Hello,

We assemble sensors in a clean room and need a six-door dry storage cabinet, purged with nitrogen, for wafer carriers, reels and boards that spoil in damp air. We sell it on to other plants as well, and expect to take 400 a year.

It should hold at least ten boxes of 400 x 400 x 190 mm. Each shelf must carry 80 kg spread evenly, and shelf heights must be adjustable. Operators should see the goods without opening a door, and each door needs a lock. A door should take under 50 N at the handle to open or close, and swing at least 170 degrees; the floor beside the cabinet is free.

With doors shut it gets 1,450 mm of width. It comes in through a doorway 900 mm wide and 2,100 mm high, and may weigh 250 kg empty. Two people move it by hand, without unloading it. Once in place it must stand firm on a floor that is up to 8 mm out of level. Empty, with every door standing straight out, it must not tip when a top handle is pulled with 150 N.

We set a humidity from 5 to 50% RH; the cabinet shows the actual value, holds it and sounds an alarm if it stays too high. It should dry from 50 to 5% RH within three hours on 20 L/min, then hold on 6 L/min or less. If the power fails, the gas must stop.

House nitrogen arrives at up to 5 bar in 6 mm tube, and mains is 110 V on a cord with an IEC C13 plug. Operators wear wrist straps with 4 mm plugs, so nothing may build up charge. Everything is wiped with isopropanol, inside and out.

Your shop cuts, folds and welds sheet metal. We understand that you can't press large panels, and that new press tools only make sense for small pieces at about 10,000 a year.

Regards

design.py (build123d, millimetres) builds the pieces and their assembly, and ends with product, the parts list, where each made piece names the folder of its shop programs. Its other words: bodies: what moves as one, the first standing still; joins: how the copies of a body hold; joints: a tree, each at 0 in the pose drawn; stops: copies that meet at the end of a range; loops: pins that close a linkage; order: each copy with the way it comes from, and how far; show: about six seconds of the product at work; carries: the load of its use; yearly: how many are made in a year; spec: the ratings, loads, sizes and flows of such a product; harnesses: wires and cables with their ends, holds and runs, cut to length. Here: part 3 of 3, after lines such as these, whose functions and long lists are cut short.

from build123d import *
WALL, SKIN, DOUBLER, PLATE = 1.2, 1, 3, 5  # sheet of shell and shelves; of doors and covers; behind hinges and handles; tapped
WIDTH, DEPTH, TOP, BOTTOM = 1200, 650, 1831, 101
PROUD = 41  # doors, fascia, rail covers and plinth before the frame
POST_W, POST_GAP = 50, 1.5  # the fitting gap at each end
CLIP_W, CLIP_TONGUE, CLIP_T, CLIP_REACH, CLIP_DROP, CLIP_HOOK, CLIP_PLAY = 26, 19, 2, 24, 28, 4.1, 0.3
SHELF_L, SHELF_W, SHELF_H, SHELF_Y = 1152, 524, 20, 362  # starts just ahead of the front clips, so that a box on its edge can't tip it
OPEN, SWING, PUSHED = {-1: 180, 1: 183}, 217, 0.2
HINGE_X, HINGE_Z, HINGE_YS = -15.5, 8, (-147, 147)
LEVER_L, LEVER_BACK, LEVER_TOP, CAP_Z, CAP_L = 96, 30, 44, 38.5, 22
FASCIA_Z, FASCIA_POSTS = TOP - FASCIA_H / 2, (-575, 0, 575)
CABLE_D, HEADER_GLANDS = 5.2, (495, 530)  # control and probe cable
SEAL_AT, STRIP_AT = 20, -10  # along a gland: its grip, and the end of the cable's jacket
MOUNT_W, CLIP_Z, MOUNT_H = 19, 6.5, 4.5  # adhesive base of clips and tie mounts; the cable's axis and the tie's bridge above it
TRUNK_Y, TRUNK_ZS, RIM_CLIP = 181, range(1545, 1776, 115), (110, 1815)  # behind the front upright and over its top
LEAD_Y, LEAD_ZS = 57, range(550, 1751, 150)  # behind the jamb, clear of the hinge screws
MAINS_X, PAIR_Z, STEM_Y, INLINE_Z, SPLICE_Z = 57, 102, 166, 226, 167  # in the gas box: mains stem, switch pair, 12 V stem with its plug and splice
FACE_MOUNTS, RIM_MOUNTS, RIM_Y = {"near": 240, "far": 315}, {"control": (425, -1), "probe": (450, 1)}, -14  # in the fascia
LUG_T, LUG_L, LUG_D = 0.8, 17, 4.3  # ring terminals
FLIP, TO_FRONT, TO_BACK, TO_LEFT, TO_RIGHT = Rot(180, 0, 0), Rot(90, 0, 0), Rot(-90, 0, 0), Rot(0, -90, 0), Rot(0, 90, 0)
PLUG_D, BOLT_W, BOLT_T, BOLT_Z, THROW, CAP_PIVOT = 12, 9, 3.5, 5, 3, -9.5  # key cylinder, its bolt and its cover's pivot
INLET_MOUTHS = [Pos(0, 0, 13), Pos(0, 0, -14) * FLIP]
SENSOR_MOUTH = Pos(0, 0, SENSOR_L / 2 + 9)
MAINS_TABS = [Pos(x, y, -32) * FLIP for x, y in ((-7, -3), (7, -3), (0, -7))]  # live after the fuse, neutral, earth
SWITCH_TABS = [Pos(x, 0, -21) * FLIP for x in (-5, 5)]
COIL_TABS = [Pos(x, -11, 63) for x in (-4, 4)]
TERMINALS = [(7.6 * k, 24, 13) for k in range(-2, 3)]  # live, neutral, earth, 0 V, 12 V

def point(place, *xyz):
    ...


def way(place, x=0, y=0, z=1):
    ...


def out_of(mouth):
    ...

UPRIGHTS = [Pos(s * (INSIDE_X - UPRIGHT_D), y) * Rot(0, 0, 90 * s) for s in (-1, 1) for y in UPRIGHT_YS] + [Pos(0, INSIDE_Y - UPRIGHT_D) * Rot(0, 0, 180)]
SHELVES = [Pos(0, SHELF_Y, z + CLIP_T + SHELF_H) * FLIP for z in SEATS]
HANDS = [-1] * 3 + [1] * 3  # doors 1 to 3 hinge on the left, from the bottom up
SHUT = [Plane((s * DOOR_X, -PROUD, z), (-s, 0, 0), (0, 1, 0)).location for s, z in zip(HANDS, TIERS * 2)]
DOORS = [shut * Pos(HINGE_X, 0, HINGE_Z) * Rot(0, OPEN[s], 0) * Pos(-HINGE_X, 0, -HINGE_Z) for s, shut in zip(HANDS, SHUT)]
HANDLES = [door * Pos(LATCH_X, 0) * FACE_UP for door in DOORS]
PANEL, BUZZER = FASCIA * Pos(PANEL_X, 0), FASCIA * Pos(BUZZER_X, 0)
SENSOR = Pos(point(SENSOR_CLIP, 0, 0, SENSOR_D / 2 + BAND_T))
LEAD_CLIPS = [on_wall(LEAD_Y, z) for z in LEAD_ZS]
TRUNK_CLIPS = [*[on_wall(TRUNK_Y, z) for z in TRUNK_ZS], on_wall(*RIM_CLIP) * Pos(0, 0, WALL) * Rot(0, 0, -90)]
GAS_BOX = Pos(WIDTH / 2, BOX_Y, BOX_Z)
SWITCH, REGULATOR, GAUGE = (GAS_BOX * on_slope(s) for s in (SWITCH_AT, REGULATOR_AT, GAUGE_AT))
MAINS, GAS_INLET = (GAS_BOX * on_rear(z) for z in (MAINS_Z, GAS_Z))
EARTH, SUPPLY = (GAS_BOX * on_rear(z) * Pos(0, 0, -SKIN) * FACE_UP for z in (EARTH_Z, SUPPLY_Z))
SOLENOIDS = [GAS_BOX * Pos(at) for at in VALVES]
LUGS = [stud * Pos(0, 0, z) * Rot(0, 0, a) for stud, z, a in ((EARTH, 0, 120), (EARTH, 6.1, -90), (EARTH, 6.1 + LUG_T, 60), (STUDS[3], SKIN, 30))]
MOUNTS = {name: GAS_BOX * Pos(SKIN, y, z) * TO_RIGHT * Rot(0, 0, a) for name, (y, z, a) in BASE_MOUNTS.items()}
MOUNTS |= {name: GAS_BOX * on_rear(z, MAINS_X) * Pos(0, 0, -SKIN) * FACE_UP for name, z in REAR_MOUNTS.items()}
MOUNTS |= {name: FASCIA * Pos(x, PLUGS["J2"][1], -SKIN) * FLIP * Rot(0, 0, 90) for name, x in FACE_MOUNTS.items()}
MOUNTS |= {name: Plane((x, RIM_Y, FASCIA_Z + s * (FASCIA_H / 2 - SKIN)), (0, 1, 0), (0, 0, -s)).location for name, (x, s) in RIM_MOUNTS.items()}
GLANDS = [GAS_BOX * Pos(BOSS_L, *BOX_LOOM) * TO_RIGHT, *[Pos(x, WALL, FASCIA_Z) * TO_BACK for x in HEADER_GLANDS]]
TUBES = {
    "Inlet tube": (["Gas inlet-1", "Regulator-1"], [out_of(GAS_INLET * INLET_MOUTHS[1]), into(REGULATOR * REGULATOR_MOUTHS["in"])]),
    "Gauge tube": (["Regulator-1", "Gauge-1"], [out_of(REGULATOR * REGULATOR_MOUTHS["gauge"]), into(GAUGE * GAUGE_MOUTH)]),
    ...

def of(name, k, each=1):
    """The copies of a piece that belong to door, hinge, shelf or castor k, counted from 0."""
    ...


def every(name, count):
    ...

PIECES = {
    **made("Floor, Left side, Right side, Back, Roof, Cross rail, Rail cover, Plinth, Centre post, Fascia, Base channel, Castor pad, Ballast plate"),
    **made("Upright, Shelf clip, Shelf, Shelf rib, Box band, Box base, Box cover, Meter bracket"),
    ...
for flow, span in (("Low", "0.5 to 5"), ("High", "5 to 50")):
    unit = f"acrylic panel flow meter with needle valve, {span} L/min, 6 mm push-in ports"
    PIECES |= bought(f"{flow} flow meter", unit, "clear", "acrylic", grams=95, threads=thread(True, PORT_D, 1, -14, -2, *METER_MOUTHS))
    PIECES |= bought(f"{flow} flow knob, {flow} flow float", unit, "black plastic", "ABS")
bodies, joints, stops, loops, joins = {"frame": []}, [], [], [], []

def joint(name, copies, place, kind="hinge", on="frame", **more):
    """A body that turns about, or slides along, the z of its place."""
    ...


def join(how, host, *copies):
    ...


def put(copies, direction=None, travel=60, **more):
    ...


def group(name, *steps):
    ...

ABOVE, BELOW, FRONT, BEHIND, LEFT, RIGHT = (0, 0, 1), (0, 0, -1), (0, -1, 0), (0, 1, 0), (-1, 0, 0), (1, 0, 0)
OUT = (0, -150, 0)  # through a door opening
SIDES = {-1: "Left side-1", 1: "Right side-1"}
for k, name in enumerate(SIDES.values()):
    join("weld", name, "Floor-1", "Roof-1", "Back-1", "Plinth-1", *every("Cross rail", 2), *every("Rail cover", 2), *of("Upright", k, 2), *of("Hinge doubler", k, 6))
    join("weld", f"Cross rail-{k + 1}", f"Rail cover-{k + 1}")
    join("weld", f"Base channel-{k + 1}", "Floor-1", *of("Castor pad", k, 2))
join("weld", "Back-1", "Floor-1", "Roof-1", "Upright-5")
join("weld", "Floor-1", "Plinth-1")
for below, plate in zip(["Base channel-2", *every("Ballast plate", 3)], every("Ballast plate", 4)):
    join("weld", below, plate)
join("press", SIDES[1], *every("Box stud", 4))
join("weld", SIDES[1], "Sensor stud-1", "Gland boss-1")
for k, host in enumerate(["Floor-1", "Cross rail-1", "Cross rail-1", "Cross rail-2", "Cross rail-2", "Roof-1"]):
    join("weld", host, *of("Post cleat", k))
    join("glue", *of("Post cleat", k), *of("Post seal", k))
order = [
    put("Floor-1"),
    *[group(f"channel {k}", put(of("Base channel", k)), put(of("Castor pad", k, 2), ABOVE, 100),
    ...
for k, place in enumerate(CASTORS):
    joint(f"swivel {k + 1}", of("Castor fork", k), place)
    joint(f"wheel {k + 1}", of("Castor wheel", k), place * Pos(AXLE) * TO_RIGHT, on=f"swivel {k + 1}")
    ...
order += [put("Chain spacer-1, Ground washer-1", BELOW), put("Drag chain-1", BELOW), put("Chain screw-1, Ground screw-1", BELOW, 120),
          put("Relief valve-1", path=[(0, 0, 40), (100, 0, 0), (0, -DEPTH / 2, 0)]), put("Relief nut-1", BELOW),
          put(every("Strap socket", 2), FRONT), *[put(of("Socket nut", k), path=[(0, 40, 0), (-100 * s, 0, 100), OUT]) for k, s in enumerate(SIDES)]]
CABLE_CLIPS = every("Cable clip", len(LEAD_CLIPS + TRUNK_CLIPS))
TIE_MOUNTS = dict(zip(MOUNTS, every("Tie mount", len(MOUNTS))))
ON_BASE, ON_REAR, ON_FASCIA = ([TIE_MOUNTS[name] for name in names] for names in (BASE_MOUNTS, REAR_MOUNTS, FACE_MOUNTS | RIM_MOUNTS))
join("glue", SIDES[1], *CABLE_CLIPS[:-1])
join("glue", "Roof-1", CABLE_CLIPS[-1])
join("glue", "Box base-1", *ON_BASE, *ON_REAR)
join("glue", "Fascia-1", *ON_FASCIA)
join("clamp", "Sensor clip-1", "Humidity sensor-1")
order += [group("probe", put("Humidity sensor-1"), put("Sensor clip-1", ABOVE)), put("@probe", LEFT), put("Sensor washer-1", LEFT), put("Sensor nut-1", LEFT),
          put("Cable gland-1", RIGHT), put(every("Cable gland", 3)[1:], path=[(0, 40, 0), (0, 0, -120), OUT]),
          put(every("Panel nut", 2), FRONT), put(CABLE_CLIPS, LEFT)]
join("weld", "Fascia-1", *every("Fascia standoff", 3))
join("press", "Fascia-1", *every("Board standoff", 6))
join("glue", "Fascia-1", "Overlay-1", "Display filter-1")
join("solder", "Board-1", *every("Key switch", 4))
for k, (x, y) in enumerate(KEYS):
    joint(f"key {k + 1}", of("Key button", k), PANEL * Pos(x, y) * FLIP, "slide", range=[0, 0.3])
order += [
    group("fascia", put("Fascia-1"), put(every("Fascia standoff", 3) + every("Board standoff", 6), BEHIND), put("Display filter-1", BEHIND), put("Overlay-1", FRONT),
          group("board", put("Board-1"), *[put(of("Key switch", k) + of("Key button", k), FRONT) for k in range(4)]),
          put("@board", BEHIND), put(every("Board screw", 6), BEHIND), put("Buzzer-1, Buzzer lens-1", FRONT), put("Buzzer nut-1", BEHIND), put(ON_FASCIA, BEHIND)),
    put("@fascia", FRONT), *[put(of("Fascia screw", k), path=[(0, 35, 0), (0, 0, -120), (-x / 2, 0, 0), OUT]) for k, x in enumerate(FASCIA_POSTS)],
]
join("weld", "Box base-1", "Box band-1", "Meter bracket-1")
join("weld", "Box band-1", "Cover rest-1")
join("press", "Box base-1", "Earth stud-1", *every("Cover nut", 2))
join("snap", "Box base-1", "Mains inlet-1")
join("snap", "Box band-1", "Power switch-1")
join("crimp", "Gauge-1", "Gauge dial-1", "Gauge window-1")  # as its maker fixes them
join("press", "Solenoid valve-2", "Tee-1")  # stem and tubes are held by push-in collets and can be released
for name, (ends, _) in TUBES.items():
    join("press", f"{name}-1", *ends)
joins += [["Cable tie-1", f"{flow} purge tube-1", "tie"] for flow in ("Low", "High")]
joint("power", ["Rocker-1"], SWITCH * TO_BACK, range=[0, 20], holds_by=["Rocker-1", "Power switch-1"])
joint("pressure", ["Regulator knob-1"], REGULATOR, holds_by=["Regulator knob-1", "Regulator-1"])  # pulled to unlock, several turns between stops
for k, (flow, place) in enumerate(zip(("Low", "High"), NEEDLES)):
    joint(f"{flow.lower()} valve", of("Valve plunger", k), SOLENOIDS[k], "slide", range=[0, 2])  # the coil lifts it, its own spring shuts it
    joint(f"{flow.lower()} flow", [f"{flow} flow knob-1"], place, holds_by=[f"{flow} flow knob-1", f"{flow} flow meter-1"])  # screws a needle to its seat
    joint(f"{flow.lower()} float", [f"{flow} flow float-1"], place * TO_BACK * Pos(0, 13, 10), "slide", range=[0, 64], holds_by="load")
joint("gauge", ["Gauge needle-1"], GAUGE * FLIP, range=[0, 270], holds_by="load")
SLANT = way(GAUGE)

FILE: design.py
order += [
    group("gas box", put("Box base-1"), put([*every("Cover nut", 2), "Earth stud-1"], FRONT, 20), put("Meter bracket-1", RIGHT, 90),
          group("band", put("Box band-1"), put("Cover rest-1", LEFT, 90)), put("@band", RIGHT, 90),
          *[put([f"{flow} flow {part}-1" for part in ("meter", "knob", "float")], FRONT) for flow in ("Low", "High")],
          put(every("Bulkhead nut", 7)[3:], BEHIND, 20),
          put("Regulator-1, Regulator knob-1", path=[SLANT * -58, (90, 0, 0)]), put("Regulator nut-1", SLANT),
          put("Gauge-1, Gauge dial-1, Gauge needle-1, Gauge window-1", SLANT), put("Gauge nut-1", -SLANT, 40), put("Power switch-1, Rocker-1", SLANT),
          *[put(of("Solenoid valve", k) + of("Valve plunger", k), path=[(0, 0, 20), (90, 0, 0)]) for k in range(2)],
          put(every("Valve washer", 4), BELOW), put(every("Valve screw", 4), BELOW),
          put("Tee-1", path=[(0, 15, 0), (0, 0, 20), (60, 0, 0)]),
          put("Power supply-1", path=[(0, -10, 0), (90, 0, 0)]), put(every("Supply screw", 2), BEHIND),
          put("Mains inlet-1, Gas inlet-1", BEHIND), put("Bulkhead nut-1", FRONT, 20),
          put(ON_BASE, RIGHT, 90), put(ON_REAR, FRONT, 20),
          *[put(f"Earth {part}", FRONT, 20) for part in ("terminal-1", "washer-1", "nut-1", "terminal-2", "terminal-3", "washer-2", "nut-2")]),
    put("@gas box", RIGHT), put(every("Box washer", 3), RIGHT, 90), put(every("Box nut", 3), RIGHT, 90),
    *[put(f"Earth {part}", RIGHT, 90) for part in ("terminal-4", "washer-3", "nut-3")],
    put(every("Gas outlet", 2), RIGHT, 100), put("Bulkhead nut-2, Bulkhead nut-3", LEFT),
    *[put(f"{name}-1", in_place="threaded") for name in TUBES], put("Cable tie-1", in_place="tied"),
    put("Box cover-1", BEHIND, 260), put(every("Cover washer", 2), BEHIND), put(every("Cover screw", 2), BEHIND),
]

# Each shelf passes an opening tilted and is levelled inside; the top one is held up while its left clips go in. The posts follow
for k, shift in enumerate([(30, 0, 350), (30, 0, 50), (30, 0, 350), (30, 0, 50), (0, 0, 10)]):
    name, ribs, clips = f"Shelf-{k + 1}", of("Shelf rib", k, 2), of("Shelf clip", k, 5)
    join("weld", name, *ribs)  # spot welds
    joins += [[name, c, "rests"] for c in clips]
    joins += [[c, f"Upright-{i + 1}", "rests"] for i, c in enumerate(clips)]  # hooked in a slot
    left, right, rear = (put(clips[i:i + 2], path=[(0, 0, CLIP_HOOK + 0.3), way(UPRIGHTS[i], 0, 60, 0), (POST_W * (i == 4), 0, -80), (0, -DEPTH - PROUD, 0)]) for i in (0, 2, 4))
    tilt = {"at": point(SHELVES[k], -CLIP_TONGUE if k == 4 else -SHELF_L / 2, 0, 0), "axis": FRONT, "angle": 20}
    lay = [group(f"shelf {k}", put(name), put(ribs, BELOW)), put(f"@shelf {k}", turn=tilt, path=[shift, (0, -DEPTH - PROUD, 0)])]
    order += [right, rear, *lay, left | {"aside": {n: (0, 0, 10) for n in [name, *ribs]}}] if k == 4 else [left, right, rear, *lay]
order.append(put(every("Post seal", 6), FRONT))
for k in range(3):
    name, studs = f"Centre post-{k + 1}", of("Post stud", k, 2) + of("Strike stud", k)
    join("weld", name, *studs)
    order += [group(f"post {k}", put(name), put(studs, BEHIND), *[put(of(part, k), BEHIND) for part in ("Strike shim", "Strike", "Strike washer", "Strike nut")]),
              put(f"@post {k}", FRONT, 80), *[put(of(f"Post {part}", k, 2), path=[(0, 20, 0), (60, 0, 0), OUT]) for part in ("washer", "nut")]]

# Doors
LINERS = ("Handle doubler", "Door rail", "Opposite door rail", "Hinge stile", "Latch stile")
HANDLE_PARTS = ("Rose", "Spindle seal", "Lever", "Lever cap", "Lock plug", "Lock bolt")
CAM_PARTS = ("Wave washer", "Cam", "Cam washer", "Cam lock washer", "Cam screw")
ON_DOOR = {1: ("Door pan", "Hinge strip", *LINERS, "Pane", "Rose", "Rose nut", "Rose seal", "Spindle seal"), 6: ("Leaf screw",), 12: ("Retainer screw",),
           2: ("Glazing tape", "Setting block", "Long retainer", "Side retainer", "Long gasket", "Side gasket", "Hinge leaf")}
for k, s in enumerate(HANDS):
    n, inward, edgeward = k + 1, way(DOORS[k]), way(DOORS[k], -1, 0, 0)
    door, latch, tapes, gaskets = f"door {n}", f"latch {n}", of("Glazing tape", k, 2), of("Long gasket", k, 2) + of("Side gasket", k, 2)
    joint(door, [c for each, names in ON_DOOR.items() for name in names for c in of(name, k, each)], SHUT[k] * Pos(HINGE_X, 0, HINGE_Z) * TO_BACK,
          range=[-OPEN[s] - PUSHED, SWING - OPEN[s]])  # on plumb pins, so its weight doesn't swing it
    joint(latch, [f"{name}-{n}" for name in ("Lever", *CAM_PARTS)], HANDLES[k] * Rot(90 + 90 * s, 0, 0), on=door,
          range=[0, 90], after={door: -OPEN[s]}, holds_by=[f"Wave washer-{n}", f"Rose-{n}"])
    joint(f"keyhole {n}", of("Lever cap", k), HANDLES[k] * Pos(CAP_PIVOT, 0, CAP_Z), on=latch, holds_by=of("Lever cap", k) + of("Lever", k))
    joint(f"lock {n}", of("Lock plug", k), HANDLES[k] * Pos(0, 0, CAP_Z), on=latch, range=[0, 180], holds_by=of("Lock plug", k) + of("Lever", k))
    joint(f"bolt {n}", of("Lock bolt", k), HANDLES[k] * Pos(0, 0, BOLT_Z) * TO_LEFT, "slide", on=latch, range=[0, THROW])
    loops.append({"between": [f"bolt {n}", f"lock {n}"], "type": "slot", "at": point(HANDLES[k], THROW / 2, 0, BOLT_Z + BOLT_T / 2),
                  "axis": way(HANDLES[k]), "along": way(HANDLES[k], 0, 1, 0)})
    stops += [{"joint": latch, "at": a, "between": [f"Lever-{n}", f"Rose-{n}"]} for a in (0, 90)]
    stops += [{"joint": door, "at": -OPEN[s] - PUSHED, "between": [gaskets[2], f"Centre post-{k % 3 + 1}"]},
              {"joint": door, "at": SWING - OPEN[s], "between": [f"Door pan-{n}", f"Hinge bracket-{2 * n}"]}]
    join("weld", f"Door pan-{n}", *[f"{name}-{n}" for name in ("Hinge strip", *LINERS)])
    join("glue", f"Door pan-{n}", tapes[0], *gaskets[2:])
    join("glue", f"Opposite door rail-{n}", gaskets[0])
    join("glue", f"Door rail-{n}", gaskets[1])
    joins += [[a, b, "glue"] for a in gaskets[:2] for b in gaskets[2:]]  # the mitres close the loop
    join("glue", f"Pane-{n}", tapes[1])
    join("glue", f"Door rail-{n}" if s < 0 else f"Opposite door rail-{n}", *of("Setting block", k, 2))
    order += [
        group(door, put(f"Door pan-{n}"), put(f"Hinge strip-{n}", path=[edgeward * -25, inward * 40]), *[put(f"{name}-{n}", inward) for name in LINERS],
              put(tapes[0], inward), put(of("Setting block", k, 2), inward), put(f"Pane-{n}", inward), put(tapes[1], inward),
              put(of("Long retainer", k, 2), inward), put(of("Side retainer", k, 2), inward),
              put(of("Retainer screw", k, 12), inward), put(gaskets[:2], inward), put(gaskets[2:], inward),
              put(f"Rose seal-{n}", -inward), put([f"{name}-{n}" for name in HANDLE_PARTS], -inward), put(f"Rose nut-{n}", inward),
              *[put(f"{name}-{n}", inward) for name in CAM_PARTS],
              *[put(of("Hinge bracket", h) + of("Hinge leaf", h), edgeward) for h in (2 * k, 2 * k + 1)], put(of("Leaf screw", k, 6), edgeward)),
        put(f"@{door}", FRONT, 120), *[put(of(f"Bracket {part}", k, 4), path=[(0, 35, 0), (-100 * s, 0, 0), OUT]) for part in ("washer", "screw")],
    ]


# ---- Wiring: none of it crosses a joint

def in_box(*points):
    return [point(GAS_BOX, *p) for p in points]


def tie(name, d):
    return {"tie": TIE_MOUNTS[name], "at": point(MOUNTS[name], 0, 0, MOUNT_H + d / 2), "along": way(MOUNTS[name], 0, 1, 0)}


def clips(places, copies):
    return {f"clip{n}": {"by": c, "at": point(p, 0, 0, CLIP_Z), "along": way(p, 0, 1, 0)} for n, (p, c) in enumerate(zip(places, copies), 1)}


def up_the_wall(heights):
    return [[f"clip{n}", high - low, f"clip{n + 1}"] for n, (low, high) in enumerate(zip(heights, heights[1:]), 1)]


def gland(k):
    return {"by": f"Cable gland-{k + 1}", "at": point(GLANDS[k], 0, 0, SEAL_AT), "along": way(GLANDS[k])}


def spades(copy, width, place, tips):
    pins = [point(place * tip) for tip in tips]
    return {"on": copy, "by": f"spade {width}", "at": (pins[0] + pins[-1]) / 2, "out": way(place * tips[0]), "row": way(place, 0, 1, 0), "pins": dict(zip("12", pins))}


def forks(terminals):
    pins = [point(SUPPLY, *t) for t in terminals]
    return {"on": "Power supply-1", "by": "fork M3", "at": (pins[0] + pins[-1]) / 2, "out": BELOW, "row": FRONT, "pins": dict(zip("12", pins))}


def ring(k, stud="Earth stud-1"):
    return {"on": stud, "drawn": f"Earth terminal-{k + 1}", "by": "ring M5", "at": point(LUGS[k], LUG_L, 0, LUG_D / 2 + 0.1), "out": way(LUGS[k], 1, 0, 0)}


def inline(out, mate):
    """The one plug pair at which the gas box parts from the cabinet."""
    return {"by": "JST SM 5", "at": point(GAS_BOX, STEM_X, STEM_Y, INLINE_Z), "out": out, "row": BEHIND, "mates": f"{mate}.inline", "after": BOX_HUNG}


def to_board(name, kind, cores, ref, k, ends, holds, runs):
    """A cable from its far end to the board. Its contacts pass the glands bare, and the housing goes on after.
    The jacket ends past header gland k, which seals on it; the cores go on in a braid."""
    return {"name": name, "after": CABLE_CLIPS[-1],
            "ends": {**ends, "jacket": {"by": "strip", "at": point(GLANDS[k], 0, 0, STRIP_AT), "along": FRONT}, "board": {"board": "Board-1", "ref": ref, "fitted_in_place": True}},
            "holds": {**holds, "header": gland(k), "fascia": tie(name.lower(), 4.4)}, "runs": [*runs, ["header", SEAL_AT - STRIP_AT, "jacket"]],
            "cables": [{"kind": kind, "d": CABLE_D, "from": "jacket", "to": next(iter(ends)), "cores": [[net, str(n), *rest] for n, (net, *rest) in enumerate(cores, 1)]}],
            "wires": [[net, f"board.{n}", f"jacket.{n}", f"0.25 mm2 {colour}", amps] for n, (net, _, colour, amps) in enumerate(cores, 1)]}


def service_loop(x, side, length):
    """Doubles back behind the board, so that the fascia can be plugged while it is held 80 off."""
    turn = [(x + dx, y, FASCIA_Z + side * dz) for dx, y, dz in ((9, -17, 0), (19, -16, 10), (8, -15, 19))]
    return {"via": ["jacket", length, *turn, "fascia"], "cover": "braid"}


def mains(colour):
    return f"AWG18 600 V {colour}"


PE, STEM_X, BOX_HUNG = mains("green-yellow"), SKIN + MOUNT_H + CABLE_D / 2, "Earth nut-3"
# From the board's pin 1 on: net, pin at the far end, colour, amps
CONTROL = [("+12V", "1", "red", 0.8), ("GND", "2", "black", 0.8), ("+12V", "3", "orange", 0.5), ("HIGH_N", "4", "white", 0.25), ("LOW_N", "5", "violet", 0.25)]
PROBE = [("+5V", "1", "brown", 0.01), ("GND", "3", "blue", 0.01), ("SCL", "4", "black", 0.001), ("SDA", "2", "white", 0.001)]
harnesses = [
    # Fuse and switch lie in the live wire. The switch's pair is sleeved, as the valves' wires cross over it
    {"name": "Mains", "after": "Earth terminal-1",
     "ends": {**{name: spades("Mains inlet-1", 6.3, MAINS, [tip]) for name, tip in zip(("live", "neutral", "earth"), MAINS_TABS)},
              "switch": spades("Power switch-1", 4.8, SWITCH, SWITCH_TABS), "supply": forks(TERMINALS[:2]), "stud": ring(0)},
     "holds": {name: tie(name, 6) for name in ("rear", "middle", "front", "lower", "upper")},
     "runs": [["live", 88, *in_box((22, 197, 60), (12, 226, 88)), "rear"],
              {"via": ["rear", 73, "middle", 88, "front", 64, "switch"], "cover": "sleeve"},
              ["rear", 90, *in_box((14, 234, 94), (40, 240, 84)), "lower"],
              ["neutral", 90, *in_box((48, 198, 58), (58, 230, 80)), "lower"], ["earth", 92, *in_box((36, 198, 68), (50, 228, 86)), "lower"],
              ["lower", 39, "stud"], ["lower", 60, "upper", 50, "supply"]],
     "wires": [["L", "live.1", "switch.1", mains("brown"), 0.3], ["L_SW", "switch.2", "supply.1", mains("brown"), 0.3],
               ["N", "neutral.1", "supply.2", mains("blue"), 0.3], ["PE", "earth.1", "stud.1", PE]]},
    {"name": "Supply earth", "after": "Earth terminal-2", "ends": {"stud": ring(1), "supply": forks(TERMINALS[2:3])},
     "runs": [["stud", 41, "supply"]], "wires": [["PE", "stud.1", "supply.1", PE]]},
    {"name": "Shell earth", "after": "Earth terminal-3", "ends": {"stud": ring(2), "shell": ring(3, "Box stud-4") | {"after": "Earth terminal-4"}},
     "runs": [["stud", 65, *in_box((13, 222, 124)), "shell"]], "wires": [["PE", "stud.1", "shell.1", PE]]},
    {"name": "Low voltage", "after": "Earth nut-2",
     "ends": {"inline": inline(BELOW, "Control"), "supply": forks(TERMINALS[3:]), "plus": {"by": "splice", "at": point(GAS_BOX, STEM_X, STEM_Y, SPLICE_Z), "along": BELOW},
              **{name: spades(f"Solenoid valve-{k + 1}", 2.8, SOLENOIDS[k], COIL_TABS) | {"keyed": "by wire colour and length"} for k, name in enumerate(("low", "high"))}},
     "holds": {name: tie(name, 4.2) for name in ("plug", "valves")},
     "runs": [["inline", 22, "plug", 25, "plus", 25, "valves"], ["plug", 100, *in_box((10, 188, 178), (18, 225, 188)), "supply"],
              ["valves", 80, *in_box((27, 148, 105)), "low"], ["valves", 105, *in_box((24, 150, 118), (34, 124, 102)), "high"]],
     "wires": [["+12V", "supply.2", "inline.1", "AWG22 red", 0.8], ["GND", "supply.1", "inline.2", "AWG22 black", 0.8],
               ["+12V", "inline.3", "plus.1", "AWG22 orange", 0.5], *[["+12V", "plus.1", f"{name}.1", "AWG22 orange", 0.25] for name in ("low", "high")],
               ["HIGH_N", "inline.4", "high.2", "AWG22 white", 0.25], ["LOW_N", "inline.5", "low.2", "AWG22 violet", 0.25]]},
    to_board("Control", "5x0.25 grey cable", CONTROL, "J1", 1, {"inline": inline(ABOVE, "Low voltage")},
             {"tail": tie("tail", CABLE_D) | {"after": BOX_HUNG}, "wall": gland(0), **clips(TRUNK_CLIPS, CABLE_CLIPS[len(LEAD_CLIPS):])},
             [["inline", 28, "tail", 150, *in_box((30, 163, 286), (54, 146, 264), (54, 120, 236)), "wall"],
              ["wall", 115, *in_box((-15, 104, 245)), "clip1"], *up_the_wall(TRUNK_ZS), ["clip3", 95, "clip4", 145, (575, 80, 1813), (515, 58, 1808), "header"],
              service_loop(HEADER_GLANDS[0], -1, 122), {"via": ["fascia", 82, (376, -6, FASCIA_Z - 2), "board"], "cover": "braid"}]),
    # A moulded M8 cordset. A solder sleeve at the jacket's end joins its screen to GND; at the probe the screen is open
    to_board("Probe", "4x0.25 grey screened cable", PROBE, "J3", 2, {"probe": {"on": "Humidity sensor-1", "by": "M8 4", "at": point(SENSOR * SENSOR_MOUTH), "out": ABOVE}},
             clips(LEAD_CLIPS, CABLE_CLIPS),
             [["probe", 129, (591, 58, 485), "clip1"], *up_the_wall(LEAD_ZS), ["clip9", 114, (584, 60, 1782), (548, 56, 1801), "header"],
              service_loop(HEADER_GLANDS[1], 1, 132), {"via": ["fascia", 92, (405, -10, FASCIA_Z + 6), "board"], "cover": "braid"}]),
    {"name": "Buzzer", "after": ON_FASCIA[-1],
     "ends": {"buzzer": {"on": "Buzzer-1", "by": "lead", "at": point(BUZZER, 0, 0, -30), "out": BEHIND, "row": ABOVE, "pitch": 3}, "board": {"board": "Board-1", "ref": "J2"}},
     "holds": {name: tie(name, 2.8) for name in FACE_MOUNTS},
     "runs": [["buzzer", 68, "near", 75, "far", 70, "board"]],
     "wires": [["+12V", "board.1", "buzzer.1", "AWG24 red", 0.03], ["ALARM_N", "board.2", "buzzer.2", "AWG24 black", 0.03]]},
]

NITROGEN = {"of": "nitrogen", "bar": 2, "in": point(GAS_INLET, 0, 0, 3), "bore": 2.5}  # 2 bar after the regulator, up to 5 before it
product = {
    "name": "Six-door stainless nitrogen dry cabinet",
    "yearly": 400,
    "pieces": PIECES, "bodies": bodies, "joins": joins, "joints": joints, "stops": stops, "loops": loops, "harnesses": harnesses, "order": order,
    "carries": [{"on": [name], "newtons": 981} for name in every("Shelf", 5)],
    "show": [
        {"move": {f"door {k + 1}": -OPEN[s] for k, s in enumerate(HANDS)}, "seconds": 2},
        {"move": {f"latch {k + 1}": 90 for k in range(6)}, "seconds": 0.8},
        {"move": {"power": 20, "pressure": 180, "low flow": 90, "high flow": 180, "high valve": 2, "gauge": 54, "high float": 25}, "seconds": 0.8},
        {"light": True, "seconds": 0.5},
        {"move": {"high valve": 0, "high float": 0, "low valve": 2, "low float": 12}, "seconds": 0.4},
        {"move": {"latch 2": 0}, "seconds": 0.5},
        {"move": {"door 2": -70}, "seconds": 1.2},
    ],
    "spec": {
        "size": [None, None, TOP], "volts": 110, "watts": 12, "bar": 5, "meets": ["N2"], "range_c": [10, 30],
        "wetted": ["Floor-1", "Roof-1", "Back-1", *SIDES.values(), *every("Shelf", 5), *every("Door pan", 6), *every("Pane", 6),
                   *every("Long gasket", 12), *every("Side gasket", 12), *every("Gas outlet", 2), "Gas inlet-1", *[f"{name}-1" for name in TUBES],
                   "Regulator-1", "Gauge-1", "Tee-1", *every("Solenoid valve", 2), "Low flow meter-1", "High flow meter-1", "Relief valve-1",
                   *every("Centre post", 3), *every("Strike", 3), *every("Rose", 6), *every("Lever", 6), *every("Cam", 6)],
        "mates": [["Gas inlet-1", "push-in 6", *out_of(GAS_INLET * INLET_MOUTHS[0])], ["Mains inlet-1", "IEC 60320 C14"]],
        "flows": [{**NITROGEN, "out": TUBES["High purge tube"][1][-1][0], "open": {"high valve": 2}, "shut": {"high valve": 0}},
                  {**NITROGEN, "out": TUBES["Low purge tube"][1][-1][0], "open": {"low valve": 2}, "shut": {"low valve": 0}}],
        "loads": [{"joint": "latch 1", "newtons": 100}],
    },
}
